We sell tracked pool cleaners and their spares online.
We need the cleaner's sealed motor unit, which pumps water through the filter and drives the track, as a module that owners can change at home.

1. We need 50,000 a year at a landed cost of 85 euros or less.
2. It must fit in 360 x 115 x 200 mm (height last) and weigh 3.3 kg at most.
3. The cleaner holds it by four screws, through 5 mm holes on 308 x 86 mm. The water leaves upward at the middle of this pattern, through the cleaner's own grille.
4. The track pulley takes a 10 mm shaft with a 3 mm cross pin. The pin lies on the long centre line, 162 mm from the middle and 34 mm below the fixing face. The belt pulls with 100 N. The shaft must give 3 N m, briefly 6, at about 56 rpm both ways.
5. The pump must move at least 14 cubic metres an hour, warm or cold. Its thrust is about 35 N.
6. The supply gives 29 V DC, 6 A at most; normal running may take 130 W. The cable's plug has an M32 x 3 union nut, two contacts for 3 mm pins 7 mm apart, and two key holes for 6 and 7 mm posts. The cable must be held down on the unit.
7. It must be IP68 in chlorinated water up to 35 °C and 2.5 m deep.
8. It should run 1,000 hours before its first overhaul.
9. It must sense a wall, and protect itself if pump or track jams.
10. It travels by parcel, so it must stand knocks of 10 g. Returned units must open, and close again, with hand tools.
11. The maker is a general appliance firm with machining, presswork, plastics, sheet metal, welding and assembly. It buys castings, forgings, powder parts, rubber, extrusions, electronics and coatings outside.

The designer's answer:

**Two motors in a narrow box**

The pump runs one way all the time and the track reverses, so one motor for both would need a clutch or a reversing gear in the box. I use two motors. Side by side they don't fit: 63.5 mm for the pump motor and 57 mm for the drive motor make 120.5 mm, against 115 mm of room before any wall. So they lie one behind the other. The pump motor stands upright under the outlet and carries its impeller on its own shaft. The drive motor lies along the box toward the pulley. The control board gets a shallow shelf at the other end, under the cable socket.

The power limit settles much of the rest. The pump needs 0.25 N m at 2,500 rpm, which is 65 W at the shaft. The track needs 3 N m at 56 rpm, or 18 W. At 3.2 A and 1.2 A the motors take 4.4 x 29 = 128 W.

**Moving the water**

The impeller is 62 mm across, with a 15 mm hub, three blades and a pitch of 72 mm. At 2,500 rpm the pitch speed is 0.072 x 41.7 = 3.0 m/s. Over an annulus of 28.4 cm² that is 31 m³/h without slip, and I expect about 16 against the filter. A shroud with a 64 mm bore leaves 1 mm at the blade tips.

For the pump motor the cost aim decides. A brushless motor would need a second three-phase bridge and a second set of Hall sensors. A brushed one needs one transistor and a diode. I pay for that with brush wear, so each carbon is 16 mm long, and its holder opens from outside the motor's cap by one screw. The steel tube has a 3.5 mm wall to carry the magnets' flux.

The thrust of 35 N pushes the shaft down. A shoulder passes it to the lower bearing, and the PBT cap and two long tie screws carry it back to the brass nose. A wave washer preloads the upper bearing.

**Turning the track**

A worm gear would give the ratio in one stage. At about 45% efficiency, and with a motor of 63%, it would draw 18 / 0.45 / 0.63 = 63 W. With the pump's 93 W that breaks the 130 W limit. A three-stage planetary head is efficient, but with three planets a stage it has nine planets alone. Three spur stages need four toothed pieces: 60/18 x 64/16 x 48/12 = 53.3, which turns 3,000 rpm into 56. With 0.07 N m from the motor and about 0.88 through the gears, the shaft gives 3.3 N m. Twice the current gives 6.6 N m for the peak.

The last mesh carries 6 / 0.024 = 250 N at peak. On a 9 mm face at module 1, with a form factor of 0.3, that is 93 MPa in the pinion's teeth, which suits hardened sintered steel; the model doesn't call for the hardening yet. At 50,000 a year, pressing also makes each intermediate wheel and its pinion in one piece.

The gear train puts the motor 19 mm below the output shaft. Case and plate are die-cast aluminium; zinc would weigh about 2.4 times as much. Their bearing seats are machined after casting.

The belt pulls 27.3 mm outside the 6901 bearing, and the rear bush sits 20.9 mm behind it. The bearing therefore takes 100 x 48.2 / 20.9 = 231 N and the bush 131 N, before the tooth forces. The cross pin carries 6 N m over 10 mm, or 600 N at each side: 85 MPa in shear on 3 mm.

**Keeping water out**

Each shaft leaves through a brass nose with two lip seals, grease between them, and two O-rings round its neck. Screws through the wall would add leak paths. Instead, one stamped stainless fork slides under each nose's rim from outside and snaps behind a sprung catch. Both noses have the same neck, so one fork serves both. A flat on the pump's nose meets a rib under the lid and takes the motor's torque. Ribs in tub and lid keep the gearmotor's torque and tilt off its sealed bore.

Tub and lid are glass-filled polypropylene, which hardly takes up water; nylon would swell. The walls are 3 mm thick. At 2.5 m the tub's side, taken as a clamped panel 110 mm high, sees 0.5 x 0.025 x (110/3)² = 17 MPa, without counting its outside ribs. Creep in the warm wall must still be worked out.

A flat gasket squeezed between lid and tub would load the closure for good. Even 1 N/mm over its 710 mm or so would put 118 N on each of six clips, and plastic clips creep. So the 4 mm EPDM cord sits between a spigot on the lid and a rebate in the tub, in a gap of 3.1 mm. That squeezes it 22% sideways and puts no steady load on the clips. Water outside pushes the lid shut. The clips work when the air inside warms: 40 K more raises it by 14 kPa, which lifts the lid with about 305 N, or 51 N a clip. Once the unit is fitted, the cleaner's four screws clamp the corners too.

Six acetal clips cost less to fit than a ring of screws and inserts. A slot in the seam lets a screwdriver part the box.

**Moulding and wiring**

Both large mouldings use slides: the tub for the drive's bore and its catch, the lid for the socket's thread and its catch. The cone that leads the drive's O-rings into their bore faces inward, where no straight slide reaches it, so it is milled.

The supply enters by two gilded pins in a keyed insert. One key post is taller than the pins, so a plug turned round meets no pin. Inside, the plugs have two, three, four and five ways, so none can be swapped. The supply leads hang in a loop that lets the lid lift by 70 mm, enough to reach the plugs. Slotted ribs grip the drive's leads, and a tie holds the supply leads to the pump. Two yellow tabs hold the outside cable down.

The board has a 5 A fuse for the pump and a 2 A fuse for drive and logic, a shunt for each motor, and two ball tilt switches that sense the wall. These parts are chosen, but not in the model yet. A thermal cut-out in the pump's lead opens at 110 °C.

**Building and opening it**

The gearmotor goes into the tub nose first, then the board and its plugs. The pump's nose goes up through the lid and takes its fork. The lid's leads are plugged in, the box is pressed shut, the drive's fork slides in, and the clips swing home. The pump's lip seals go in only then, so that air can escape as the lid closes. Collar, impeller and shroud follow. For repair the clips come off and the lid lifts with the pump on it.

**Check against the brief**

- Cost: not costed; the landed sum at 50,000 a year is still to be worked out. The brushed pump motor, spur gears, clips and shared fork serve it.
- Size: met, 327 x 103 x 182 mm over shaft and clips, against 360 x 115 x 200.
- Mass: estimated at 2.9 kg, to be weighed.
- Fixings, outlet position, pulley shaft, and the cable's thread, pins and key posts: met as given, with 5 mm holes on 308 x 86 mm round the outlet; a 10 mm shaft, its 3 mm pin 162 mm out and 110 - 76 = 34 mm down; M32 x 3, 3 mm pins 7 mm apart, and 6 and 7 mm posts. Two tabs hold the cable down.
- Drive: 56 rpm by ratio; 3.3 N m and a 6.6 N m peak by calculation; these and the belt's pull are to be tested.
- Flow: to be tested. I estimate that the warm winding slows the pump to about 2,350 rpm, which leaves 15 m³/h.
- Power: 128 W at rated load. This is to be tested, and so is the 6 A limit while the pump starts, which the controller must keep.
- IP68: to be tested, at 0.3 bar outside.
- 1,000 hours: to be tested. The carbons may wear 8 mm, and the lips run on ground but unhardened stainless steel. Such seals want about 45 HRC, so both shafts need a hardened track.
- Wall sensing and jams: to be tested, once the board's parts are in the model.
- Knocks: to be tested. At 10 g the pump pulls with 125 N on its fork; four ribs catch its foot after about 0.5 mm of sideways travel.
- Opening with hand tools: provided for, to be tried on the bench. Before the box closes again, the pump's lip seals must come out to let the air escape.
- Change at home: by four screws, union nut, cable tabs and track pulley; to be tried.
- Maker: castings, sintered gears, rubber and board are bought. Winding and balancing the armature are not among its trades, so they need a supplier.

Three more points stay open. About 45 W of heat must leave through plastic walls and brass noses, so the inside temperature needs a test. Chlorine slowly attacks acetal, so the clips are spares; their life under load must be shown, or their plastic changed. The brass is not a grade that resists dezincification; I chose it for cost and easy machining. Both noses must change to a resistant grade, such as CW602N, before release.

design.py (build123d, millimetres) builds the pieces and their assembly, and ends with product, the parts list, where each made piece names the folder of its shop programs. Its other words: bodies: what moves as one, the first standing still; joins: how the copies of a body hold; joints: a tree, each at 0 in the pose drawn; couples: gears, screws, belts and cables; cables: drawn only; order: each copy with the way it comes from, and how far; show: about six seconds of the product at work; slack: loose by nature, but captive; part_of: the larger machine; yearly: how many are made in a year; spec: the ratings, loads, sizes and flows of such a product; drives: what moves each axis. Part 1 of 3:

FILE: design.py
"""Sealed motor unit of a tracked pool cleaner: a pump and a geared drive in a clipped box."""
import math
from functools import cache

from build123d import *

UP = (Align.CENTER, Align.CENTER, Align.MIN)
DOWN = (Align.CENTER, Align.CENTER, Align.MAX)
SIDES = (1, -1)
SUNK_HEAD, SUNK_RIM, SUNK_BELOW = 7.5, 0.45, 0.2  # countersunk screws M4, DIN 965; their heads lie below the face
COUNTERSINK = SUNK_HEAD + 2 * (SUNK_RIM + SUNK_BELOW)

# Box. Rim, ridges, seal and wall are all drawn round the same four corner centres.
CORNER_X, CORNER_Y = 134, 29.5
RIM_R, WALL_R = 18, 12
WALL = 3
RIB_ROOT = 1.2  # radius at the foot of the lid's spigot and sleeve, and of the ribs that carry the drive
TUB_DRAFT = 0.75
SEAM_Z = 114
FLANGE_T = 4
FLANGE_Z = SEAM_Z - FLANGE_T
RIM_X, RIM_Y = CORNER_X + RIM_R, CORNER_Y + RIM_R
WALL_X, WALL_Y = CORNER_X + WALL_R, CORNER_Y + WALL_R
EAR_X, EAR_Y, EAR_HOLE = 154, 43, 5  # the cleaner's four screws go through lid and tub, and so clamp the corners too
EAR_END, EAR_IN, EAR_R = 160, 34, 3.5
EAR_RIB_Z = 104

# Tub
DEEP_X0, DEEP_X1, DEEP_R, DEEP_FOOT = -46.5, 140, 9, 4.5
SHELF_Z, BAND_Z, SHELF_BLEND = 92, 93.5, 3
POCKET_X, POCKET_Y, POCKET_Z = -75, -21, 55
POCKET_L, POCKET_W, POCKET_R, POCKET_FOOT = 37, 35, 13, 7
DUCT_Y, DUCT_W, DUCT_Z, DUCT_BLEND = -22, 18, 65, 4
NOTCH_X, NOTCH_Y, NOTCH_Z, NOTCH_DEEP, NOTCH_R = 128, 29, 16, 1.5, 3.5
RIB_FIRST, RIB_PITCH, RIB_END_Z = 16.5, 32, 42
RIB_T, RIB_OUT = 2.8, 3
LONG_RIBS = [-RIB_FIRST] + [RIB_FIRST + k * RIB_PITCH for k in range(4)]
SHORT_RIBS = [-RIB_FIRST - k * RIB_PITCH for k in (1, 2, 3)]
BACKING_R, BACKING_H, BACKING_STEP_R, BACKING_STEP_H = 14.6, 2, 16.5, 0.9  # the flange is thicker under rebate and groove
GUSSET_Z = 105
CRADLE_Z, SADDLE_X, SADDLE_Z, SADDLE_W, CRADLE_T, CRADLE_PLAY = 36, 52, 32, 30, 2.4, 0.15
PRONG_L, PRONG_Z = 20, 97  # the lid's prongs and cross rib close the cradle over the gear plate
STEADY_IN, STEADY_OUT, STEADY_Z = 12.3, 18, 17  # ribs that catch the pump's foot in a knock
COMB_X, COMB_H, COMB_PRONG, PHASE_Y = 29, 7, 3, 31  # slotted ribs grip the drive's leads on the floor
SHELF_COMB_AT, SHELF_COMB_ANGLE = (-48, 26.5), 65

# Lid seal, with depths below the seam. It is squeezed sideways between the lid's spigot and the tub's rebate, so it pushes on no clip
SEAL_CORD, SEAL_GAP, SEAL_TOP, SEAL_FLOOR, SEAL_RIDGE_W = 4, 3.1, 2, 6.7, 1.6
SPIGOT_R, SPIGOT_W, SPIGOT_H, SPIGOT_LEAD_IN = 7.7, 2.4, 10.5, 0.7
REBATE_R = SPIGOT_R + SEAL_GAP
SEAL_R, SEAL_DEPTH, SEAL_LEAD_IN_ANGLE = SPIGOT_R + SEAL_GAP / 2, (SEAL_TOP + SEAL_FLOOR) / 2, 30
TONGUE_R, TONGUE_W, TONGUE_H, TONGUE_PLAY, TONGUE_ROOM = 13.3, 1.7, 2.3, 0.1, 0.3  # the lid's tongue keeps the tub's wall from bowing off the seal

# Lid, with heights above the seam
LID_T, LID_PANEL = 4, 3
RIM_W, RIM_H = 3, 6.5
RIDGE_RS, RIDGE_W, RIDGE_H = (3.5, 6.8), 1.6, 5.4
BUMP_R, BUMP_L, BUMP_W, BUMP_H = 12, 14, 3, 5.5
BUMP_XS, BUMP_END_Y = (-121, -90, -59, 0, 52, 83, 114), 13.3
PRY_X, PRY_L, PRY_H, PRY_DEEP = -73.5, 11, 1, 2.5  # a screwdriver opens the box here
FAN_RIB_FROM, FAN_RIB_TO, FAN_RIB_W, FAN_RIB_H = (31, 4.5), (136, 28.5), 1.6, 5.2
DOME_D, DOME_H, DOME_BLEND, DOME_ROOT = 66, 7.5, 5, 3
LUG_X0, LUG_X1, LUG_H, LUG_T, LUG_CROSS, LUG_CROSS_H = 126.5, 136, 12, 2, 11, 8.5
BOSS_D, BOSS_H, BOSS_HOLE_L = 10, 15, 14
TAB_BOSSES = [(-73.7, 30), (73.7, 30)]
SPARE_BOSSES = [(-76, 8), (58.4, 14)]  # for the tabs' second screws
PIP_D, PIPS = 6, [(108.7, 7.5, 8), (68.9, 21, 6), (50.2, -10, 6)]  # x, y, height
LINK_RIB, LINK_RIB_H = (SPARE_BOSSES[1], PIPS[1][:2], TAB_BOSSES[1]), 5.5
GUIDE_X, GUIDE_L, GUIDE_Y, GUIDE_H = 30, 20, 8, 10.5
BRACE_X, BRACE_Y, BRACE_H = 36, 5, 9
STOP_X, STOP_Y, STOP_L, STOP_H = -27.5, 20, 8, 8.5
KEY_RIB_L, KEY_RIB_H = 20, 2.5  # takes the pump's torque, and ends clear of its body

# Cable socket, thread M32 x 3 - 6g (ISO 965)
SOCKET_X, SOCKET_Y, SOCKET_H = -75, -24, 32
SOCKET_D, SOCKET_PITCH, SOCKET_TURNS = 32, 3, 3
SOCKET_CREST, SOCKET_FLANK, SOCKET_ROOT = 31.8, 29.85, 28.2  # major, pitch and minor diameter
SOCKET_BASE_D, SOCKET_BASE_H, SOCKET_PLINTH_D, SOCKET_PLINTH_H = 33, 20, 37, 5.8
SOCKET_BLEND = 0.8  # radius under and over the plinth
SOCKET_MOUTH, SOCKET_STEP_H, SOCKET_BORE = 25.2, 21, 24
SOCKET_FLOOR_R = 0.6  # in the corner under the insert's O-ring
INSERT_T, INSERT_STEP_D, INSERT_STEP_H = 4.3, 21, 2.7
INSERT_FLAT = 11.2  # a flat on its rim keeps the gate's stub off the socket's bore
INSERT_KEYS = [(6, 9), (7, 16)]  # diameter, height; the thick post stops a plug that is turned round before it meets the pins
INSERT_SCREW_Y, INSERT_PEG_AT, INSERT_PEG_D, INSERT_PEG_L = 6.8, (-6.3, 5), 2.4, 2.5  # the peg lets it in one way round
CONTACT_D, CONTACT_X, CONTACT_UP, CONTACT_DOWN, CONTACT_COLLAR, CONTACT_COLLAR_H = 3, 3.5, 14.3, 4.5, 5.2, 1.2
BARREL_BORE, BARREL_L = 1.5, 4  # each pin's tail is crimped on its lead
PIN_CORD, PIN_GLAND_D, PIN_GLAND_H = 1, 4.5, 1.5

# Clips
SIDE_CLIP_W, SIDE_CLIP_X, SIDE_CLIP_GAP, SIDE_CLIP_NOSE = 28.5, 32.5, 0.5, 4
END_CLIP_W, END_CLIP_GAP, END_CLIP_NOSE = 38, 4, 2.3
CLIP_T, CLIP_JAW, CLIP_HOOK, CLIP_NOTCH_W, CLIP_DRAFT = 3.3, 4, 0.8, 6.2, 0.55
CLIP_ROOT_TOP, CLIP_ROOT_LOW, CLIP_STOP_T, CLIP_STOP_OUT, CLIP_STOP_DOWN, CLIP_STOP_UP = 0.6, 1.2, 2, 2, 6.5, 1
LEDGE_W, LEDGE_H, CLIP_BARB, CLIP_FINGER, CLIP_RAMP = 2.3, 1.5, 0.4, 3.25, 12
LEDGE_CAM = [(2, 1.5), (1.1, 1.25), (0.1, 0.6)]  # in from the rim, down from the flange: it lifts the swinging barb by 8 to 19 degrees
PAD_CUT_L, PAD_CUT_H = 2, 1.2  # the end clips' fingers swing in under this chamfer
END_NOTCH_W, GUSSET_Y, PAD_RIB_Y = 18, 7, 14
PAD_X = RIM_X + END_CLIP_GAP - SIDE_CLIP_GAP
SIDE_NOTCHES, END_NOTCHES = [(s * (SIDE_CLIP_W + CLIP_NOTCH_W) / 6, CLIP_NOTCH_W) for s in SIDES], [(0, END_NOTCH_W)]  # middle, width

# Both brass noses have the same neck; heights are from the rails on which the fork stands.
NECK_D, NECK_BORE, NECK_BOSS_D, NECK_BOSS_H = 30.8, 31, 36.6, 2.5
FORK_H = 5.5
NECK_RIM, NECK_TIP_D, NECK_TIP = 2.2, 27.5, 2
NECK_TOP = FORK_H + NECK_RIM + NECK_TIP
FORK_GROOVE_D, FORK_GROOVE_W = 27, 3
RING_D, RING_CORD, RING_GROOVE_W, RING_LEVELS = 28, 2, 2.65, (-4, 0)
NOSE_BORE, NOSE_WEB_D, NOSE_WEB_T = 22, 17.5, 1.5
LIP_W, LIP_BITE = 7, 0.2  # each lip is drawn free, smaller than its shaft
PUMP_RAIL_Z, DRIVE_RAIL_X = 124, 146
LEAD_IN_X, LEAD_IN_L, LEAD_IN_ANGLE = 136, 2, 30
RAIL_AT, RAIL_T, RAIL_FROM = 23.4, 3, -17
RAIL_ROOT = 0.8  # radius at the foot of the tub's tall rail
ANVIL_AT, ANVIL_T, ANVIL_L = 17.2, 2.8, 14  # they prop the fork's arms beside the nose's rim
CATCH_W, CATCH_T, CATCH_SUNK = 42, 4.5, 0.1
BRIDGE_L, BRIDGE_T, BRIDGE_GAP, BARB_L, BARB_H = 34, 1.2, 1.1, 12, 0.9  # the catch's top is a bridge, which bends under the fork and springs up behind it
NOSE_PLAY = 0.15  # of each nose, between its fork outside and a hard stop inside

# Fork
FORK_W, FORK_BACK, FORK_T = 48, 25, 1.52
FORK_SLOT = 27.2
FORK_WINDOW, FORK_HAUNCH_Y = 18.5, 9  # the slot closes in behind the nose
FORK_TONGUE, FORK_TONGUE_Y, FORK_TONGUE_L, FORK_TONGUE_ANGLE = 10, 18, 3.6, 15  # it dips under the nose's rim, and stops in the groove
FORK_SIDE_FROM, FORK_SIDE_TO, FORK_RELIEF = -17, 21, 1.9
FORK_TIP_IN, FORK_TIP_Y, FORK_TIP_L, FORK_TIP_ANGLE = 17.4, -22.7, 1.6, 50
FORK_RAMP_W, FORK_RAMP_Y, FORK_RAMP_L, FORK_RAMP_ANGLE = 1.9, -14.5, 1.6, 35

# Shroud and impeller
SHROUD_D, SHROUD_BORE, SHROUD_TOP, SHROUD_H = 70, 64, 182, 22
LEG_X, LEG_Y, LEG_D, LEG_BORE, LEG_Z, LEG_FLOOR, LEG_SKIRT = 42.5, 20, 13.6, 10, 131, 3, 2.5
LEGS = [(s * LEG_X, t * LEG_Y) for s in SIDES for t in SIDES]
WEB_T, WEB_NOTCH, SHROUD_LIP = 2, 2.5, 1.5
WEB_ROOT = 1.1  # radius in the corners of the window between each pair of webs
WEBS = [((43.9, 25.5), (25, 21.2)), ((45.7, 15.3), (32.6, 6))]
IMPELLER_D, HUB_D, HUB_TOP, HUB_FLOOR = 62, 15, 174.5, 4.3  # 16 m3/h; the cleaner's outlet grille guards it
STEM_D, STEM_Z, HUB_Z = 13, 138, 152
BLADES, BLADE_PITCH, BLADE_SPAN, BLADE_AT = 3, 72, 92, 20
BLADE_ROOT_T, BLADE_TIP_T, BLADE_EDGE_T = 3.8, 1.6, 1.2
SHUT_OFF, SHUT_LAND = 5, 0.5  # the parting steps down from each blade's edges at this angle, behind a land
COLLAR_D, COLLAR_H, COLLAR_SPIGOT, COLLAR_WALL = 24.5, 3.3, 3, 1.8

# Cable tabs
TAB_HOLES, TAB_W, TAB_T, TAB_HOLE, TAB_ARCH, TAB_ARCH_L = 22, 10, 3, 4.6, 1.8, 13
TAB_ANGLES, TAB_SCREW_Z = (198, 45), 137

# Pump motor
BODY_D, BODY_BORE, BODY_Z0, BODY_Z1, BODY_PLAY = 63.5, 56.5, 39, 110, 0.12  # its wall carries the magnets' flux
BODY_KEY_W, BODY_KEY_H = 4, 2.5  # times the brushes to the magnets
SHIELD_Z0, SHIELD_Z1, SHIELD_FLAT = 107.5, 113.5, 29.8
SHOULDER_D, SHOULDER_Z, NOSE_HUB_D, NOSE_HUB_Z = 38, 114, 30, 103
TIE_R, TIE_L = 25, 90
MAGNET_BORE, MAGNET_SPAN, MAGNET_Z, MAGNET_L = 45, 120, 50, 48
STACK_D, STACK_Z, STACK_L, SLOTS, END_TURNS = 44, 55, 38, 12, 8
COMMUTATOR_D, COMMUTATOR_Z, COMMUTATOR_L = 20, 26.3, 16
SHAFT_D, SHAFT_SEAT_D, SHAFT_TAIL_D, SHAFT_Z, SHAFT_FLAT, SHAFT_FLAT_L = 8, 10, 6, 14, 3.2, 13
SHAFT_COLLAR_D, COMMUTATOR_SEAT_D = 12, 9
SHAFT_TOP = HUB_TOP - HUB_FLOOR
SHAFT_TAP_L, SHAFT_DRILL_L = 10, 13
B626, B6900, B6901 = (6, 19, 6, 10.2), (10, 22, 6, 13.8), (12, 24, 6, 15.8)  # bore, outside, width, inner ring
TRACK_STEP = 1.5  # behind each seal the shaft steps up to its bearing's seat, so the bearing passes clear over the lips' track
WAVE_D, WAVE_BORE, WAVE_T, WAVE_H = 21.6, 17.8, 0.3, 1.2
PUMP_SEAL_Z = PUMP_RAIL_Z + NECK_TOP - COLLAR_SPIGOT - 0.5 - 2 * LIP_W
PUMP_BEARING_Z = PUMP_SEAL_Z - NOSE_WEB_T - WAVE_H - B6900[2]
CIRCLIP_D, CIRCLIP_T, CIRCLIP_GROOVE_W = 23, 1, 1.1  # DIN 472
CIRCLIP_Z = PUMP_BEARING_Z - 0.3 - CIRCLIP_GROOVE_W
CAP_Z, CAP_WALL, CAP_SPIGOT, CAP_PLAY, CAP_BOSS_Z = 23.3, 2.4, 2.5, 0.5, 11
CAP_D, CAP_ROOT = 61.5, 1
BRUSH_Z, BRUSH_ANGLE, BRUSH_ADVANCE = 31, -35, 12  # the brushes are set back from the poles' axis, against the rotor's turn
BRUSH_WIRE, BRUSH_TURNS = 0.32, 12  # 0.13 N/mm, 24.5 long when free: 2 N on a new carbon, 1 N after 8 mm of wear
PIGTAIL_D, PIGTAIL_TURNS = 0.8, 3
BRUSH_A, BRUSH_B, BRUSH_C, BRUSH_L, BRUSH_CAP, BRUSH_CAP_T = 5, 8, 16, 25.6, 1.5, 0.6
HOLDER_IN, HOLDER_WALL = 11.6, 2.2
HOLDER_END = BRUSH_L + math.sqrt(COMMUTATOR_D**2 - BRUSH_A**2) / 2
TERMINAL_T, TERMINAL_SCREW, TERMINAL_TAIL, TERMINAL_TAIL_W = 0.76, (8.2, -3.5), 16, 4.8
TAG_T, TAG_EYE = 0.3, 12.25
DISC_D, DISC_T, DISC_LEG, DISC_DROP = 7, 3, 0.6, 7
CAP_RIB_H, CAP_SLOT_R, CAP_SLOT_H = 4.5, 16, 3

# Gearmotor. Its own frame: z along the output shaft from the motor's face, y up.
DRIVE_Z, GEAR_X = 76, 100.8
STAGES = [(0.6, 18, 60, 0), (0.6, 16, 64, 0.15), (1, 12, 48, 0.25)]  # module, pinion, wheel, the pinion's shift
CENTRES = [m * (a + b) / 2 for m, a, b, _ in STAGES]
RATIOS = [b / a for _, a, b, _ in STAGES]
BACKLASH = 0.12  # of the module, on each gear
SECOND_ANGLE, FIRST_ANGLE = 250, -29
SECOND_AT = Vector(CENTRES[2], 0).rotate(Axis.Z, SECOND_ANGLE)
FIRST_AT = SECOND_AT + Vector(CENTRES[1], 0).rotate(Axis.Z, FIRST_ANGLE)
MOTOR_AT = Vector(0, FIRST_AT.Y + math.sqrt(CENTRES[0] ** 2 - FIRST_AT.X**2))
WHEEL_LEVELS = [(4.2, 8.5), (9.5, 15.5), (16.5, 25.5)]
PINION_Z, PINION_OVER, END_PLAY, OUT_PLAY = (4, 8.6), 0.5, 0.2, 0.5
AXLES = [(FIRST_AT, 20), (SECOND_AT, 30)]  # place, length
AXLE_D, AXLE_Z, AXLE_BUSH_D, AXLE_BUSH_L, CLUSTER_HUB_D = 4, 0.3, 8, 4, 9  # the bushes close to 4 H7 as they are pressed in; the axles are 4 e7
BOSS_WALL, BOSS_ROOT = 2.2, 0.6
CASE_W, CASE_Y0, CASE_Y1, CASE_R, CASE_WALL, CASE_DRAFT = 68, -63.5, 29.5, 20.5, 2.5, 1.5
PLATE_T, CASE_FLANGE_T, CASE_TOP, CASE_CORNER = 3.5, 3, 32, 4.3
CASE_SCREWS = [(s * (CASE_W / 2 - CASE_CORNER), y) for s in SIDES for y in (CASE_Y0 + CASE_CORNER, CASE_Y1 - CASE_CORNER)]
CASE_SCREW_BOSS, CASE_SCREW_H = 8.2, 9
CASE_DOWELS, CASE_DOWEL, DOWEL_Z, DOWEL_SEAT_L = [(27.5, -17), (-20, -55)], (3, 8), 0.3, 5
PILLAR_D, PILLAR_BORE, PILLAR_TURNS = 7.4, 4.8, (0, 240)
SEAT_D, SEAT_Z0, SEAT_Z1 = 38, 28, 33
BUFFER_X, BUFFER_D = 24, 6  # two studs beside the nose stop on the tub's wall
BUFFER_TOP = DEEP_X1 - WALL - (FLANGE_Z - DRIVE_Z + BUFFER_D / 2) * math.tan(math.radians(TUB_DRAFT)) - NOSE_PLAY - GEAR_X
DRIVE_FLANGE_D, DRIVE_FLANGE_T = 34, 2
DRIVE_RAIL = DRIVE_RAIL_X - GEAR_X
DRIVE_SEAL_Z = DRIVE_RAIL + FORK_H + NECK_RIM - 0.5 - 2 * LIP_W
DRIVE_BEARING_Z = DRIVE_SEAL_Z - NOSE_WEB_T - B6901[2]
BUSH_BORE, BUSH_D, BUSH_L, BUSH_FLANGE, BUSH_T = 6, 10, 6, 14, 2
BUSH_Z = WHEEL_LEVELS[2][0] - OUT_PLAY - BUSH_T
OUT_D, OUT_COLLAR_D, OUT_FLATS, OUT_Z0, OUT_PIN = 10, 14.5, 8, 9.5, (3, 16)
OUT_PIN_Z, OUT_Z1 = DRIVE_RAIL + 16, DRIVE_RAIL + 21
MOTOR_D, MOTOR_FRONT, MOTOR_STACK, MOTOR_REAR, MOTOR_COVER = 57, 10, 29, 16, 7
MOTOR_PILOT, MOTOR_SHAFT, MOTOR_FLAT, MOTOR_PCD, MOTOR_ROTOR_D = 16, 5, 2, 38, 26
MOTOR_L = MOTOR_FRONT + MOTOR_STACK + MOTOR_REAR + MOTOR_COVER
MOTOR_SCREWS = [MOTOR_AT + Vector(MOTOR_PCD / 2, 0).rotate(Axis.Z, a) for a in (30, 150, 270)]
MOTOR_Z = DRIVE_Z + MOTOR_AT.Y
PRESS, PIN_PRESS, BEARING_FIT, BUSH_PLAY, SLIP, WHEEL_PLAY = 0.03, 0.02, 0.006, 0.04, 0.03, 0.08
PUMP_RPM, MOTOR_RPM = 2500, 3000

# Board and plugs (Micro-Fit 3.0)
BOARD_AT, BOARD_L, BOARD_W, BOARD_T, BOARD_R = (-101, 0, 101), 78, 70, 1.6, 5
BOARD_HOLES, BOARD_HOLE = [(-33, 30.5), (-33, -30.5), (2, -30.5), (34, 30.5)], 3.2
BOARD_POST, BOARD_BOSS_D = (36.5, -1), 6.8
PLUG_PITCH, PLUG_L, PLUG_IN = 3, 14, 6.5
HEADER_L, HEADER_H, HEADER_PIN_X, HEADER_PEG_X, HEADER_PEG_D = 9.9, 4.4, 8.92, 4.6, 3
HEADER_PEGS = {2: [0], 3: [0], 4: [-2.35, 2.35], 5: [-3.85, 3.85]}
PLUGS = {"Hall": (5, -24), "Power": (4, -5.8), "Phase": (3, 9.4), "Pump": (2, 21.6)}  # ways, y; no two are alike, so none can be swapped
BAG_AT, BAG_L, BAG_H, BAG_T = (76, -32.6, 66), 44, 36, 11
TIE_Z, TIE_W, TIE_T, TIE_HEAD, TIE_HEAD_ANGLE = 62, 3.6, 1.2, (4.6, 6.4, 6.2), 45
PROTECTOR, PROTECTOR_ANGLE, TIED_ANGLES = (4, 8, 20), 162, (176, 187, 191)  # the tie holds the protector, the black pump lead and both supply leads on the pump's body
LEAD_D, HALL_CABLE_D = 1.8, 3


def lean(height, draft):
    return height * math.tan(math.radians(draft))


def turned(points, root=None, radius=RIB_ROOT):
    """The outline (r, z) revolved about z; the corner at root is rounded."""
    with BuildPart() as part:
        with BuildSketch(Plane.XZ) as side:
            Polygon(*points, align=None)
            if root:
                fillet(side.vertices().sort_by_distance((*root, 0))[0], radius)
        revolve(axis=Axis.Z)
    return part.part


def peg(x, y, d, z0, z1, draft=1):
    """A round of d at z0 that narrows toward z1."""
    return turned([(0, z0), (d / 2, z0), (d / 2 - lean(abs(z1 - z0), draft), z1), (0, z1)]).moved(Location((x, y, 0)))


def boss(x, y, d, z0, z1, draft=1):
    """A peg that stands on a face at z0, with a radius at its root."""
    way, r = 1 if z1 > z0 else -1, d / 2
    with BuildPart() as part:
        add([peg(0, 0, d, z0, z1, draft), peg(0, 0, d + 2 * BOSS_ROOT + 0.2, z0, z0 - way * 0.3, 0)])
        fillet([edge for edge in part.edges().filter_by(GeomType.CIRCLE) if abs(edge.radius - r) < 1e-4 and abs(edge.center().Z - z0) < 1e-4], BOSS_ROOT)
    return part.part.moved(Location((x, y, 0)))


def block(x0, x1, y0, y1, r, z0, z1, draft=1, foot=0):
    """A block with round corners, of these sizes at z0, that narrows toward z1, where its edge has the radius foot."""
    way = 1 if z1 > z0 else -1
    with BuildPart() as part:
        with BuildSketch(Plane(((x0 + x1) / 2, (y0 + y1) / 2, z0), (1, 0, 0), (0, 0, way))):
            if r:
                RectangleRounded(abs(x1 - x0), abs(y1 - y0), r)
            else:
                Rectangle(abs(x1 - x0), abs(y1 - y0))
        extrude(amount=abs(z1 - z0), taper=draft)
        if foot:
            fillet(part.faces().sort_by(Axis.Z)[-1 if way > 0 else 0].edges(), foot)
    return part.part


def slab(r, z0, z1, draft=1):
    """The box's outline at radius r from its corner centres."""
    return block(-CORNER_X - r, CORNER_X + r, -CORNER_Y - r, CORNER_Y + r, r, z0, z1, draft)


def band(outer, inner, z0, z1, draft=1):
    """A ridge all round the box, between two radii at z0, that narrows toward z1."""
    with BuildPart() as part:
        add(slab(outer, z0, z1, draft))
        add(slab(inner + lean(abs(z1 - z0), draft), z1, z0, draft), mode=Mode.SUBTRACT)
    return part.part


def around(points, root=None):
    """The outline (r, z) swept all round the box; the corner at root is rounded."""
    with BuildPart() as part:
        with BuildSketch(mode=Mode.PRIVATE) as way:
            RectangleRounded(2 * WALL_X, 2 * WALL_Y, WALL_R)
        with BuildSketch(Plane.YZ) as section:
            Polygon(*[(CORNER_Y + r, z) for r, z in points], align=None)
            if root:
                fillet(section.vertices().sort_by_distance((CORNER_Y + root[0], root[1], 0))[0], RIB_ROOT)
        sweep(path=way.sketch.face().outer_wire())
    return part.part


def inside_corners(part):
    """The edges in which two faces of the part meet in a sharp inside corner."""
    faces, corners = {}, ShapeList()
    for face in part.faces():
        for edge in face.edges():
            faces.setdefault(edge, []).append((face, edge))
    for (face, edge), (other, _) in (pair for pair in faces.values() if len(pair) == 2):
        middle = edge @ 0.5
        if face.normal_at(middle).cross(other.normal_at(middle)).dot(edge % 0.5) < -0.5:
            corners.append(edge)
    return corners


def rib(a, b, thick, z0, z1, draft=1):
    """A straight rib from a to b."""
    run = Vector(*b) - Vector(*a)
    return block(0, run.length, -thick / 2, thick / 2, 0, z0, z1, draft).moved(Location((*a, 0), (0, 0, math.degrees(math.atan2(run.Y, run.X)))))


def ears(z0, z1):
    """The four corner ears and the pads behind the end clips."""
    way = 1 if z1 > z0 else -1
    with BuildPart() as part:
        for sx in SIDES:
            for sy in SIDES:
                outline = [(CORNER_X, RIM_Y), (EAR_END, RIM_Y), (EAR_END, EAR_IN), (RIM_X - RIM_W, EAR_IN)]
                with BuildSketch(Plane((0, 0, z0), (1, 0, 0), (0, 0, way))) as ear:
                    Polygon(*[(sx * x, way * sy * y) for x, y in outline][:: -sx * sy * way], align=None)
                    fillet(ear.vertices().sort_by_distance((sx * EAR_END, way * sy * RIM_Y, 0))[0], EAR_R)
                extrude(amount=abs(z1 - z0), taper=1)
            with BuildPart() as pad:
                add(block(sx * (RIM_X - 2), sx * PAD_X, -END_CLIP_W / 2 - 2.5, END_CLIP_W / 2 + 2.5, 0, z0, z1))
                if way < 0:
                    under = pad.faces().sort_by(Axis.Z)[0]
                    chamfer(under.edges().sort_by_distance((sx * EAR_END, 0, z1))[0], PAD_CUT_L, PAD_CUT_H, reference=under)
    return part.part


def pad_ribs(z0, z1):
    """Ribs on the lid's pads, so that the end clips grip close to their backs."""
    return [rib((s * (RIM_X - 1), t * PAD_RIB_Y), (s * (PAD_X - 0.2), t * PAD_RIB_Y), CRADLE_T, z0, z1) for s in SIDES for t in SIDES]


def bridge_gap(reach=0):
    """The slot under the catch's bridge, which widens toward its back and goes on by reach."""
    top = -CATCH_SUNK - BRIDGE_T
    return block(-BRIDGE_L / 2, BRIDGE_L / 2, top - BRIDGE_GAP, top, 0, -FORK_BACK, -FORK_BACK - CATCH_T - 0.2 - reach, -0.55).rotate(Axis.X, 90)


def fork_seat(foot):
    """The rails and anvils that carry a fork, and the catch behind it; z = 0 is the rails' top, and they stand on z = foot."""
    front = FORK_BACK + 0.1
    back = front + CATCH_T
    with BuildPart() as part:
        add(block(-CATCH_W / 2, CATCH_W / 2, front, back, 0, -CATCH_SUNK, foot, -0.55))
        with BuildSketch(Plane.YZ):  # the barb, with a ramp of 13 degrees
            Polygon((front, -CATCH_SUNK), (back, -CATCH_SUNK), (front + 0.5, BARB_H - CATCH_SUNK), (front, BARB_H - CATCH_SUNK), align=None)
        extrude(amount=BARB_L / 2, both=True)
        add(bridge_gap(), mode=Mode.SUBTRACT)
        for s in SIDES:
            add(rib((s * RAIL_AT, RAIL_FROM), (s * RAIL_AT, FORK_BACK - 1), RAIL_T, foot, 0))
            add(rib((s * ANVIL_AT, -ANVIL_L / 2), (s * ANVIL_AT, ANVIL_L / 2), ANVIL_T, foot, FORK_H - FORK_T, 0.55))
    return part.part


DRIVE_SEAT = Plane((DRIVE_RAIL_X, 0, DRIVE_Z), (0, 0, 1), (1, 0, 0)).location  # its fork goes in from the front
GEARMOTOR = Plane((GEAR_X, 0, DRIVE_Z), (0, 1, 0), (1, 0, 0)).location


def deep_and_shelf(inset, top):
    """The deep part and the shelf, which blend into each other on the outside."""
    out = lean(top - FLANGE_Z, TUB_DRAFT) - inset
    y = WALL_Y + out
    with BuildPart() as body:
        add(block(DEEP_X0 - out, DEEP_X1 + out, -y, y, DEEP_R + out, top, inset, TUB_DRAFT, DEEP_FOOT - inset))
        add(block(-WALL_X - out, 0, -y, y, WALL_R + out, top, SHELF_Z + inset, TUB_DRAFT, DEEP_FOOT - inset))
        if not inset:
            fillet(body.edges().filter_by_position(Axis.X, DEEP_X0 - 1, DEEP_X0 + DEEP_R).filter_by_position(Axis.Z, SHELF_Z - 0.1, SHELF_Z + DEEP_FOOT), SHELF_BLEND)
    return body.part


def tub_body(inset, top):
    """The tub without flange and ribs, or the room in it, inset by the wall."""
    out = lean(top - FLANGE_Z, TUB_DRAFT) - inset
    y = WALL_Y + out
    with BuildPart() as body:
        add(deep_and_shelf(inset, top))
        add(block(0, WALL_X + out, -y, y, WALL_R + out, top, BAND_Z + inset, TUB_DRAFT))
        half_l, half_w, level = POCKET_L / 2 - inset, POCKET_W / 2 - inset, SHELF_Z + WALL + 2
        add(block(POCKET_X - half_l, POCKET_X + half_l, POCKET_Y - half_w, POCKET_Y + half_w, POCKET_R - inset, level, POCKET_Z + inset, 1.5, POCKET_FOOT - inset))
        add(block(POCKET_X, DEEP_X0 + 10, DUCT_Y - DUCT_W / 2 + inset, DUCT_Y + DUCT_W / 2 - inset, 0, level, DUCT_Z + inset, 1, WALL + 1 - inset))
        ends = body.edges().filter_by_position(Axis.X, POCKET_X + POCKET_R, DEEP_X0 + DEEP_R).filter_by_position(Axis.Y, DUCT_Y - DUCT_W / 2, DUCT_Y + DUCT_W / 2)
        fillet([edge for edge in ends.filter_by_position(Axis.Z, DUCT_Z + inset - 0.1, SHELF_Z - SHELF_BLEND) if edge.bounding_box().size.X < DUCT_BLEND], DUCT_BLEND)
        with BuildPart(mode=Mode.SUBTRACT):  # the recessed corners of the drive end
            for s in SIDES:
                add(block(NOTCH_X - inset, EAR_END, s * (NOTCH_Y - inset), s * (RIM_Y + WALL), NOTCH_R + 1, -1, NOTCH_Z + inset, 1, NOTCH_R))
            back = inset + NOTCH_DEEP + lean(FLANGE_Z - 2 * NOTCH_Z, TUB_DRAFT)
            add(block(0, DEEP_X1 - back, back - WALL_Y, WALL_Y - back, DEEP_R - inset, 2 * NOTCH_Z, inset + (not inset) * NOTCH_DEEP, TUB_DRAFT, DEEP_FOOT - inset), mode=Mode.SUBTRACT)
    return body.part


def wall_rib(x, side, end):
    """An outside rib from under the flange, which runs out into the wall at z = end."""
    inside = WALL_Y - WALL + 0.7
    rows = [(FLANGE_Z + 1, RIB_OUT), (end + (FLANGE_Z - end) / 7, RIB_OUT - 0.8), (end, 0.2)]
    with BuildPart() as part:
        for z, out in rows:
            tip = WALL_Y + out - lean(FLANGE_Z - z, TUB_DRAFT)
            with BuildSketch(Plane.XY.offset(z)), Locations((x, side * (inside + tip) / 2)):
                Rectangle(RIB_T - 2 * lean(FLANGE_Z - z, 0.55), tip - inside)
        loft(ruled=True)
    return part.part


def backing():
    """It carries the wall round the seal's rebate into the flange."""
    wall = WALL_R - 1
    outline = [(wall, 0), (BACKING_STEP_R, 0), (BACKING_STEP_R - 0.05, BACKING_STEP_H), (BACKING_R, BACKING_STEP_H), (BACKING_R - 0.05, BACKING_H), (wall, BACKING_H + BACKING_R - wall)]
    return around([(r, FLANGE_Z - z) for r, z in outline])


def ledge(start, end):
    """A cam for the clips' barbs under the front flange, from x = start to end; y = 0 is the rim's face, z = 0 the flange's underside."""
    with BuildPart() as part:
        with BuildSketch(Plane.YZ.offset(start)):
            Polygon((LEDGE_W, 0), (LEDGE_W, -LEDGE_H), *[(y, -z) for y, z in LEDGE_CAM], (LEDGE_CAM[-1][0], 0), align=None)
        extrude(amount=end - start, dir=(1, 0, 0))
    return part.part


def clip_stop_places():
    """x of the stops on both sides of each side clip."""
    return [s * SIDE_CLIP_X + t * (SIDE_CLIP_W / 2 + 0.3 + CLIP_STOP_T / 2) for s in SIDES for t in SIDES]


def clip_seats():
    """Ledges under the flange for the clips' lower jaws, and stops beside the side clips."""
    seats, half = [], SIDE_CLIP_W / 2 + CLIP_STOP_T / 2
    for s in SIDES:
        side, end = Location((0, -s * RIM_Y, FLANGE_Z), (0, 0, 90 - s * 90)), Location((s * RIM_X, 0, FLANGE_Z), (0, 0, s * 90))
        for t in SIDES:
            seats += [ledge(t * SIDE_CLIP_X - half, t * SIDE_CLIP_X + half).moved(side), ledge(t * GUSSET_Y, t * END_CLIP_W / 2).moved(end)]
        seats += [rib((x, s * (RIM_Y - RIM_W - 0.1)), (x, s * (RIM_Y + CLIP_STOP_OUT)), CLIP_STOP_T, SEAM_Z, SEAM_Z - CLIP_STOP_DOWN) for x in clip_stop_places()]
    return seats


def gussets():
    """They brace the flange under the end clips, between the clips' fingers."""
    root, tip, half, top = WALL_X - 1, PAD_X - 0.2, CRADLE_T / 2, FLANGE_Z + PAD_CUT_H
    with BuildPart() as part:
        with BuildSketch(Plane.XY.offset(top)), GridLocations(1, 2 * GUSSET_Y, 1, 2):
            Polygon((root, -half - 0.2), (tip, -half), (tip, half), (root, half + 0.2), align=None)
        extrude(amount=GUSSET_Z - top, taper=1)
        mirror(about=Plane.YZ)
    return part.part


def steadies():
    """Four ribs round the pump's foot, with a lead-in."""
    with BuildPart() as one:
        add(rib((STEADY_IN - 0.1, 0), (STEADY_OUT, 0), CRADLE_T, WALL - 0.5, STEADY_Z, 0.55))
        chamfer(one.edges().group_by(Axis.Z)[-1].sort_by(Axis.X)[0], 2)
    return [one.part.rotate(Axis.Z, 90 * k) for k in range(4)]


def cradle():
    """A rib round the gear case's foot, which takes the drive's torque, and a saddle under its motor."""
    x, reach, half = GEAR_X + 2, WALL_Y - WALL, CASE_W / 2 + CRADLE_PLAY + lean(CRADLE_Z - DRIVE_Z - CASE_Y0, 0.55)
    with BuildPart() as part:
        add(rib((x, -reach), (x, reach), CRADLE_T, WALL - 0.5, CRADLE_Z, 0.55))
        add(block(x - 5, x + 5, -half, half, 0, CRADLE_Z, DRIVE_Z + CASE_Y0 - CRADLE_PLAY, 0.55), mode=Mode.SUBTRACT)
        add(rib((SADDLE_X, -SADDLE_W / 2), (SADDLE_X, SADDLE_W / 2), CRADLE_T, WALL - 0.5, SADDLE_Z, 0.55))
        with Locations(Location((SADDLE_X, 0, MOTOR_Z), (0, 90, 0))):
            Cylinder(MOTOR_D / 2 + CRADLE_PLAY, 10, mode=Mode.SUBTRACT)
    return part.part


def comb(slot):
    """A rib on z = 0 with a slot that grips a lead along x."""
    half = slot / 2 + COMB_PRONG
    with BuildPart() as part:
        add(rib((0, -half), (0, half), CRADLE_T, -0.5, COMB_H, 0.55))
        add(rib((-CRADLE_T, 0), (CRADLE_T, 0), slot, 0, COMB_H, -0.55), mode=Mode.SUBTRACT)
        chamfer(part.edges().group_by(Axis.Z)[-1].filter_by(Axis.X).filter_by_position(Axis.Y, -slot, slot), 1)
    return part.part


def combs():
    """They lead the phase leads down the rear corner and the sensors' cable down the front one, and hold both on the floor, out of the pump's way."""
    on_floor = [comb(d).moved(Location((s * COMB_X, y, WALL))) for d, y in ((LEAD_D, PHASE_Y), (HALL_CABLE_D, PLUGS["Hall"][1])) for s in SIDES]
    return on_floor + [comb(LEAD_D).moved(Location((*SHELF_COMB_AT, SHELF_Z + WALL), (0, 0, SHELF_COMB_ANGLE)))]


def seal_rebate():
    """The seal's seat in the tub's mouth, with its lead-in, and the groove for the lid's tongue."""
    wall, inner, outer, depth = WALL_R - WALL - 1, TONGUE_R - TONGUE_PLAY, TONGUE_R + TONGUE_W + TONGUE_ROOM, TONGUE_H + TONGUE_ROOM
    rebate = [(wall, 0), (wall, -SEAL_FLOOR), (REBATE_R - lean(SEAL_FLOOR, 0.55), -SEAL_FLOOR), (REBATE_R, -SEAL_TOP), (REBATE_R + lean(SEAL_TOP, SEAL_LEAD_IN_ANGLE), 0)]
    return [around([(r, SEAM_Z + z) for r, z in rebate]), band(outer, inner, SEAM_Z, SEAM_Z - depth)]


def drive_lead_in():
    """The cone inside the end wall that leads the drive's O-rings into their bore."""
    start, r = LEAD_IN_X - DRIVE_RAIL_X, NECK_BORE / 2
    return turned([(0, start), (r + lean(LEAD_IN_L, LEAD_IN_ANGLE), start), (r, start + LEAD_IN_L), (0, start + LEAD_IN_L)])


@cache
def make_tub():
    foot, shelf = DEEP_X1 - 2 - DRIVE_RAIL_X, SHELF_Z + WALL - 0.5
    with BuildPart() as tub:
        add([tub_body(0, FLANGE_Z), slab(RIM_R, SEAM_Z, FLANGE_Z), backing(), ears(SEAM_Z, FLANGE_Z)])
        add([wall_rib(x, s, RIB_END_Z) for x in LONG_RIBS for s in SIDES] + [wall_rib(x, s, SHELF_Z + 1.5) for x in SHORT_RIBS for s in SIDES])
        add(clip_seats() + [gussets()] + [rib((t * (RIM_X - 2), s * (EAR_IN + 1.5)), (t * (EAR_END - 1), s * (EAR_IN + 1.5)), 2, FLANGE_Z, EAR_RIB_Z) for s in SIDES for t in SIDES])
        with Locations(DRIVE_SEAT):  # for the drive's nose and fork
            add([fork_seat(foot), peg(0, 0, NECK_BOSS_D, foot, NECK_BOSS_H), block(NECK_BOSS_D / 3, BAND_Z + 1 - DRIVE_Z, -10, 10, 0, foot, -1)])
        add(tub_body(WALL, SEAM_Z), mode=Mode.SUBTRACT)
        with Locations(DRIVE_SEAT):
            Cylinder(NECK_BORE / 2, 24, mode=Mode.SUBTRACT)
            add(drive_lead_in(), mode=Mode.SUBTRACT)
        add(seal_rebate() + [peg(s * EAR_X, t * EAR_Y, EAR_HOLE + 0.15, FLANGE_Z, SEAM_Z) for s in SIDES for t in SIDES], mode=Mode.SUBTRACT)
        add(cradle())
        roots = inside_corners(tub.part).filter_by_position(Axis.Y, WALL - WALL_Y, WALL_Y - WALL)
        ribs = roots.filter_by_position(Axis.X, SADDLE_X - CRADLE_T, GEAR_X + 2 * CRADLE_T).filter_by_position(Axis.Z, 0, CRADLE_Z)
        fillet([edge for edge in ribs if edge.length > CRADLE_T + 1], RIB_ROOT)
        fillet(roots.filter_by_position(Axis.X, DEEP_X1 - 2, DEEP_X1).filter_by_position(Axis.Z, DRIVE_Z - RAIL_AT - RAIL_T, DRIVE_Z - CATCH_W / 2 - 0.5), RAIL_ROOT)
        add([*steadies(), *combs(), peg(BOARD_AT[0] + BOARD_POST[0], BOARD_POST[1], 3, shelf, BOARD_AT[2])]
            + [boss(BOARD_AT[0] + x, y, BOARD_BOSS_D, SHELF_Z + WALL, BOARD_AT[2]) for x, y in BOARD_HOLES])
        add([peg(BOARD_AT[0] + x, y, 2.4, BOARD_AT[2], SHELF_Z + 2, 0.5) for x, y in BOARD_HOLES], mode=Mode.SUBTRACT)
    return tub.part


def socket_thread():
    """The socket's ridge, from z = 0 up; it is half a pitch thick on the pitch diameter."""
    root, crest = SOCKET_ROOT / 2 - 0.2, SOCKET_CREST / 2
    foot, tip = [SOCKET_PITCH / 4 - lean(r - SOCKET_FLANK / 2, 30) for r in (root, crest)]
    with BuildPart() as turn:
        with BuildLine():
            Helix(SOCKET_PITCH, SOCKET_PITCH, root)
        with BuildSketch(Plane.XZ):
            Polygon((root, -foot), (crest, -tip), (crest, tip), (root, foot), align=None)
        sweep(is_frenet=True)
    with BuildPart() as thread:
        with Locations(*[(0, 0, k * SOCKET_PITCH) for k in range(SOCKET_TURNS)]):
            add(turn.part)
    return thread.part


def socket_tube():
    root, base, plinth = SOCKET_ROOT / 2, SOCKET_BASE_D / 2, SOCKET_PLINTH_D / 2
    with BuildPart() as tube:
        with BuildSketch(Plane.XZ) as side:
            Polygon((0, LID_T - 0.5), (plinth + SOCKET_BLEND, LID_T - 0.5), (plinth + SOCKET_BLEND, LID_T), (plinth, LID_T), (plinth - 0.6, SOCKET_PLINTH_H), (base, SOCKET_PLINTH_H), (base - 0.3, SOCKET_BASE_H),
                    (root, SOCKET_BASE_H), (root, SOCKET_H - 0.5), (root - 0.5, SOCKET_H), (0, SOCKET_H), align=None)
            for corner in ((plinth, LID_T), (base, SOCKET_PLINTH_H)):
                fillet(side.vertices().sort_by_distance((*corner, 0))[0], SOCKET_BLEND)
        revolve(axis=Axis.Z)
        with Locations((0, 0, SOCKET_BASE_H + 0.5)):
            add(socket_thread())
    return tube.part


def lid_bumps():
    """The row of low bumps in the channel inside the rim."""
    places = [Location((x, s * (CORNER_Y + BUMP_R))) for x in BUMP_XS for s in SIDES]
    for s in SIDES:
        for t in SIDES:
            places.append(Location((s * (CORNER_X + BUMP_R), t * BUMP_END_Y, 0), (0, 0, 90)))
            places.append(Location((s * CORNER_X, t * CORNER_Y, 0), (0, 0, t * (90 - s * 45))) * Location((BUMP_R - 1.5, 0, 0), (0, 0, 90)))
    bump = block(-BUMP_L / 2, BUMP_L / 2, -BUMP_W / 2, BUMP_W / 2, BUMP_W / 2 - 0.1, LID_T, BUMP_H, 3, 0.8)
    return [bump.moved(place) for place in places]


def lid_ribs():
    """A fan of three ribs toward each end, a lug there, the guides beside the fork, and the stops beside the side clips."""
    ribs = [rib((GUIDE_X, BRACE_Y), (BRACE_X, BRACE_Y), LUG_T, LID_T, BRACE_H)] + [rib(a, b, LUG_T, LID_T, LINK_RIB_H, 10) for a, b in zip(LINK_RIB, LINK_RIB[1:])]
    for s in SIDES:
        ribs += [rib((STOP_X, s * STOP_Y - STOP_L / 2), (STOP_X, s * STOP_Y + STOP_L / 2), LUG_T, LID_T, STOP_H)]
        ribs += [rib((x, s * (RIM_Y - RIM_W + 0.2)), (x, s * (RIM_Y - 0.2)), CLIP_STOP_T, RIM_H, RIM_H + CLIP_STOP_UP) for x in clip_stop_places()]
        ribs += [rib((s * FAN_RIB_FROM[0], t * FAN_RIB_FROM[1]), (s * (FAN_RIB_TO[0] + 1), t * FAN_RIB_TO[1]), FAN_RIB_W, LID_T, FAN_RIB_H, 10) for t in SIDES]
        ribs += [rib((s * FAN_RIB_FROM[0], 0), (s * (LUG_X0 + 1), 0), FAN_RIB_W, LID_T, FAN_RIB_H, 10),
                 rib((s * LUG_X0, 0), (s * LUG_X1, 0), LUG_T, LID_T, LUG_H),
                 rib((s * (LUG_X1 + 0.8), -LUG_CROSS / 2), (s * (LUG_X1 + 0.8), LUG_CROSS / 2), LUG_T + 0.4, LID_T, LUG_CROSS_H),
                 rib((s * GUIDE_X, GUIDE_Y - GUIDE_L / 2), (s * GUIDE_X, GUIDE_Y + GUIDE_L / 2), LUG_T, LID_T, GUIDE_H)]
    return ribs

def lid_dome(top):
    """The low dome under the shroud, with the boss round the pump's nose."""
    foot, edge, neck = DOME_D / 2 - lean(0.5, 40), DOME_D / 2 - lean(DOME_H - LID_T + 0.5, 40), NECK_BOSS_D / 2
    with BuildPart() as dome:
        with BuildSketch(Plane.XZ) as side:
            Polygon((0, LID_T - 0.5), (foot + DOME_ROOT, LID_T - 0.5), (foot + DOME_ROOT, LID_T), (foot, LID_T), (edge, DOME_H), (neck, DOME_H), (neck - lean(top - DOME_H, 1), top), (0, top), align=None)
            for corner, radius in (((foot, LID_T), DOME_ROOT), ((edge, DOME_H), DOME_BLEND), ((neck, DOME_H), DOME_ROOT - 0.5)):
                fillet(side.vertices().sort_by_distance((*corner, 0))[0], radius)
        revolve(axis=Axis.Z)
    return dome.part


def lid_spigot():
    """The spigot that carries the seal, the ridge that pushes the seal home, and the tongue."""
    under, inner, draft = LID_T - LID_PANEL, SPIGOT_R - SPIGOT_W, lean(SPIGOT_H, 0.55)
    spigot = [(inner, under), (inner + draft + 0.05, -SPIGOT_H), (SPIGOT_R - draft - SPIGOT_LEAD_IN, -SPIGOT_H), (SPIGOT_R - draft, 2 * SPIGOT_LEAD_IN - SPIGOT_H), (SPIGOT_R + 0.03, under)]
    spigot += [(SPIGOT_R, under + 0.5), (inner - 2 * RIB_ROOT, under + 0.5), (inner - 2 * RIB_ROOT, under)]
    tongue = [(TONGUE_R, 0), (TONGUE_R + 0.03, 1 - TONGUE_H), (TONGUE_R + 0.6, -TONGUE_H), (TONGUE_R + TONGUE_W - 0.05, -TONGUE_H), (TONGUE_R + TONGUE_W, 0)]
    return [around(spigot, spigot[0]), band(REBATE_R - TONGUE_ROOM, REBATE_R - TONGUE_ROOM - SEAL_RIDGE_W, under, -SEAL_TOP), around(tongue)]


def lid_cage():
    """A cross rib over the gear plate and a prong on each side of it: with the tub's cradle they keep the drive's tilt and torque off its nose."""
    under, x, reach = LID_T - LID_PANEL, GEAR_X + 2, CORNER_Y + SPIGOT_R - SPIGOT_W / 2
    top = DRIVE_Z + CASE_Y1 - SEAM_Z
    inner, half = CASE_W / 2 + CRADLE_PLAY - lean(under - top + CASE_CORNER, 0.55), CRADLE_T / 2
    side = [(half - lean(under - top, 0.55), top + CRADLE_PLAY), (half, under), (half + 2 * RIB_ROOT, under), (half + 2 * RIB_ROOT, under + 0.5)]
    with BuildPart() as part:
        add(block(x - PRONG_L / 2, x + PRONG_L / 2, inner, inner + SPIGOT_W - 0.2, 0, under, PRONG_Z - SEAM_Z, 0.55))
        chamfer(part.edges().group_by(Axis.Z)[0].sort_by(Axis.Y)[0], 1)
        mirror(about=Plane.XZ)
        with BuildSketch(Plane.XZ) as cross:
            Polygon(*[(x + s * u, z) for s in SIDES for u, z in side[::s]], align=None)
            fillet(cross.vertices().sort_by_distance((x, under, 0))[:2], RIB_ROOT)
        extrude(amount=reach, both=True)
    return part.part


@cache
def make_lid():
    """z = 0 is the seam."""
    under, rail, leg = LID_T - LID_PANEL, PUMP_RAIL_Z - SEAM_Z, LEG_Z - SEAM_Z
    sleeve, neck, bore, mouth = SHOULDER_Z + NOSE_PLAY - SEAM_Z, NECK_BORE / 2, SOCKET_BORE / 2, SOCKET_MOUTH / 2
    floor, half = BOSS_H - BOSS_HOLE_L - 2.5, (BOSS_D - 3) / 2
    with BuildPart() as lid:
        add(slab(RIM_R, 0, RIM_H))
        add(slab(RIM_R - RIM_W, RIM_H, LID_T), mode=Mode.SUBTRACT)
        add([ears(0, LID_T), *pad_ribs(LID_T, RIM_H + lean(PAD_RIB_Y - CRADLE_T / 2, CLIP_DRAFT))])
        add([slab(REBATE_R - 1, 0, under), block(PRY_X - PRY_L / 2, PRY_X + PRY_L / 2, -RIM_Y - 1, PRY_DEEP - RIM_Y, 0, 0, PRY_H)], mode=Mode.SUBTRACT)
        add([*lid_spigot(), lid_cage()])
        add([band(r + RIDGE_W / 2, r - RIDGE_W / 2, LID_T, RIDGE_H, 10) for r in RIDGE_RS] + lid_ribs())

        add([lid_dome(rail + NECK_BOSS_H), fork_seat(LID_T - rail).moved(Location((0, 0, rail))), peg(0, 0, NECK_BOSS_D, under, sleeve)])
        add(turned([(0, 0), (DOME_D / 2 - 2, 0), (DOME_D / 2 - 2, under), (DOME_D / 2 - 5, DOME_H - WALL), (NECK_BOSS_D / 2, DOME_H - WALL), (NECK_BOSS_D / 2 - 0.1, sleeve),
                    (neck + 0.7, sleeve), (neck, LID_T), (neck, rail + NECK_BOSS_H), (0, rail + NECK_BOSS_H)], (NECK_BOSS_D / 2, DOME_H - WALL)), mode=Mode.SUBTRACT)
        key = -SHIELD_FLAT - CRADLE_PLAY - CRADLE_T / 2
        add([rib((key, -KEY_RIB_L / 2), (key, KEY_RIB_L / 2), CRADLE_T, LID_T, -KEY_RIB_H)]
            + [boss(x, y, BOSS_D, LID_T, BOSS_H) for x, y in TAB_BOSSES + SPARE_BOSSES] + [boss(x, y, BOSS_D, LID_T, leg) for x, y in LEGS]
            + [peg(x, y, 2 * half, under, floor, 10) for x, y in SPARE_BOSSES]  # floors under the screws' holes
            + [block(x - half, x + half, y - half, CORNER_Y + SPIGOT_R - 0.5, 1.5, under, floor, 10) for x, y in TAB_BOSSES]
            + [peg(x, y, PIP_D, LID_T, h, 2) for x, y, h in PIPS] + [socket_tube().moved(Location((SOCKET_X, SOCKET_Y)))])

        with Locations((SOCKET_X, SOCKET_Y, 0)):
            add(turned([(0, LID_T), (bore, LID_T), (bore + 0.16, SOCKET_STEP_H), (mouth - 0.12, SOCKET_STEP_H + 0.3), (mouth, SOCKET_H), (0, SOCKET_H)], (bore, LID_T), SOCKET_FLOOR_R), mode=Mode.SUBTRACT)
        with BuildSketch(), Locations((SOCKET_X, SOCKET_Y)):  # for the contact pins, and the insert's peg and screws
            with GridLocations(2 * CONTACT_X, 1, 2, 1):
                Circle(CONTACT_D / 2 + 0.2)
            with Locations(INSERT_PEG_AT):
                Circle(INSERT_PEG_D / 2 + 0.15)
            with GridLocations(1, 2 * INSERT_SCREW_Y, 1, 2):
                Circle(1.6)
        extrude(amount=LID_T, mode=Mode.SUBTRACT)
        add([peg(x, y, 3.5, BOSS_H, BOSS_H - BOSS_HOLE_L, 0.5) for x, y in TAB_BOSSES + SPARE_BOSSES] + [peg(x, y, 3, leg, LID_T, 0.5) for x, y in LEGS]
            + [peg(x, y, PIP_D / 2, under, h - 2) for x, y, h in PIPS]
            + [peg(s * EAR_X, t * EAR_Y, EAR_HOLE + 0.15, LID_T, 0) for s in SIDES for t in SIDES], mode=Mode.SUBTRACT)
        add(lid_bumps())
    return lid.part


def make_lid_seal():
    with BuildPart() as seal:
        with BuildSketch(mode=Mode.PRIVATE) as way:
            RectangleRounded(2 * (CORNER_X + SEAL_R), 2 * (CORNER_Y + SEAL_R), SEAL_R)
        with BuildSketch(Plane.YZ), Locations((CORNER_Y + SEAL_R, 0)):
            Circle(SEAL_CORD / 2)
        sweep(path=way.sketch.face().outer_wire())
    return seal.part


def clip_notches(notches, gap):
    """The notches that part a clip's lower jaw into fingers."""
    low = -FLANGE_T - LEDGE_H
    return [block(-2 * RIM_W, gap + CLIP_T + 2, -w / 2, w / 2, 0, low - CLIP_JAW - 1, low + CLIP_HOOK + 0.1).moved(Location((0, 0, z), (-90, 0, 0))) for z, w in notches]


def clip(width, gap, nose, notches, lift=0):
    """x points away from the rim's outer face, y up from the seam, z along the rim. lift makes up for the draft at the fingers."""
    top, low, back, hook = RIM_H, lift - FLANGE_T - LEDGE_H, gap + CLIP_T, CLIP_HOOK
    crest, barb = -LEDGE_W - 0.4, low + CLIP_BARB
    outline = [(back, low - CLIP_JAW), (back, top + CLIP_JAW + 0.3), (-RIM_W - 1.7, top + nose), (-RIM_W - 1.7, top + 0.4), (-RIM_W - 0.6, top - hook), (-RIM_W - 0.1, top - hook), (-RIM_W, top),
               (gap, top), (gap, low), (-LEDGE_W, low), (-LEDGE_W - 0.1, barb), (crest, barb), (-CLIP_FINGER, barb - lean(CLIP_FINGER + crest, CLIP_RAMP)), (-CLIP_FINGER, low - CLIP_JAW + 1.5)]
    with BuildPart() as part:
        with BuildSketch() as section:
            Polygon(*outline, align=None)
            for corner, radius in ((outline[0], 0.8), (outline[1], 3), (outline[2], 1.2), ((gap, top), CLIP_ROOT_TOP), ((gap, low), CLIP_ROOT_LOW)):
                fillet(section.vertices().sort_by_distance((*corner, 0))[0], radius)
        extrude(amount=width / 2)
        draft(part.faces().sort_by(Axis.Z)[1:-1], Plane.XY, CLIP_DRAFT)
        mirror(about=Plane.XY)
        add(clip_notches(notches, gap), mode=Mode.SUBTRACT)
    return part.part


@cache
def make_side_clip():
    return clip(SIDE_CLIP_W, SIDE_CLIP_GAP, SIDE_CLIP_NOSE, SIDE_NOTCHES)


@cache
def make_end_clip():
    return clip(END_CLIP_W, END_CLIP_GAP, END_CLIP_NOSE, END_NOTCHES, lean(END_NOTCH_W / 2, CLIP_DRAFT))


@cache
def make_shroud():
    """z = 0 is the ring's lower edge."""
    foot, draft = LEG_Z - SHROUD_TOP + SHROUD_H, lean(SHROUD_H, 0.6)
    r, outer, inner = LEG_D / 2, SHROUD_D / 2, SHROUD_BORE / 2
    with BuildPart() as shroud:
        add(turned([(inner, 0), (inner + 0.2, -SHROUD_LIP), (inner + 1.5, -SHROUD_LIP), (outer + draft - 0.4, 0), (outer + draft, 0), (outer, SHROUD_H - 0.6), (outer - 0.6, SHROUD_H), (inner + draft + 0.5, SHROUD_H), (inner + draft, SHROUD_H - 0.5)]))
        add([rib((sx * a[0], sy * a[1]), (sx * b[0], sy * b[1]), WEB_T + 0.3, 0, SHROUD_H, 0.6) for a, b in WEBS for sx in SIDES for sy in SIDES])
        add([peg(x, y, LEG_D + 0.3, 0, SHROUD_H, 0.6) for x, y in LEGS])
        windows = shroud.faces().sort_by(Axis.Z)[-1].inner_wires().sort_by(SortBy.LENGTH)[:len(LEGS)]
        fillet([edge for edge in inside_corners(shroud.part) if edge.length > SHROUD_H / 2 and min(edge.distance_to(window) for window in windows) < WEB_T / 2], WEB_ROOT)
        for x, y in LEGS:
            with Locations((x, y, 0)):
                add(turned([(0, foot - LEG_SKIRT), (r - 0.2, foot - LEG_SKIRT), (r + 0.15, 0), (0, 0)]))
                add(peg(0, 0, LEG_BORE, SHROUD_H, foot + LEG_FLOOR, 0.55), mode=Mode.SUBTRACT)
            with Locations(Location((x, y, foot), (0, 0, math.degrees(math.atan2(y, x))))):  # the skirt stays on the inner half, round the lid's boss
                Cylinder(BOSS_D / 2, LEG_SKIRT, align=DOWN, mode=Mode.SUBTRACT)
                Box(LEG_D, 2 * LEG_D, LEG_SKIRT, align=(Align.MIN, Align.CENTER, Align.MAX), mode=Mode.SUBTRACT)
                Cylinder(1.9, LEG_FLOOR, align=UP, mode=Mode.SUBTRACT)
        with BuildPart(mode=Mode.SUBTRACT):  # a notch in each inner web, beside the ring
            add(peg(0, 0, SHROUD_D + 2 * WEB_NOTCH, SHROUD_H, SHROUD_H - WEB_NOTCH, 3))
            Cylinder(outer + 0.1, SHROUD_H, align=UP, mode=Mode.SUBTRACT)
            Box(2 * SHROUD_D, 2 * WEBS[1][0][1], 3 * SHROUD_H, mode=Mode.INTERSECT)
        add(turned([(0, 0), (inner, 0), (inner + draft, SHROUD_H - 0.5), (inner + draft + 0.5, SHROUD_H), (0, SHROUD_H)]), mode=Mode.SUBTRACT)
    return shroud.part


def blade_planes():
    """Radial planes along a blade, from its upper edge down the helix, each with how full the blade is there (0 at the edges)."""
    steps = 8
    return [(Plane((0, 0, -0.3 - BLADE_PITCH * BLADE_SPAN / 360 * k / steps), Vector(1, 0).rotate(Axis.Z, BLADE_SPAN * k / steps), Vector(0, -1).rotate(Axis.Z, BLADE_SPAN * k / steps)),
             1 - (2 * k / steps - 1) ** 2) for k in range(steps + 1)]


def under_blade(outer, bottom):
    """The room under a blade, from inside its thickness down to z = bottom, where it reaches out to outer. Its ends and its outside lean."""
    inner, level, planes = HUB_D / 2 - 1.5, -BLADE_EDGE_T / 2, [plane for plane, _ in blade_planes()]
    with BuildPart() as room:
        for plane in planes:
            with BuildSketch(plane):
                Polygon((inner, level), (inner, bottom - plane.origin.Z), (outer + 1, bottom - plane.origin.Z), (outer + 1, level), align=None)
        loft()
        for plane, way in ((planes[0], 1), (planes[-1], -1)):
            low = bottom - plane.origin.Z
            with BuildSketch(Plane(plane.origin + plane.x_dir * inner, -plane.z_dir, plane.x_dir)):
                Polygon((0, level), (-way * SHUT_LAND, level), (-way * (SHUT_LAND + lean(level - low, SHUT_OFF)), low), (0, low), align=None)
            extrude(amount=outer + 1 - inner, dir=plane.x_dir)
        add(peg(0, 0, 2 * outer, bottom, 0, SHUT_OFF), mode=Mode.INTERSECT)
    return room.part
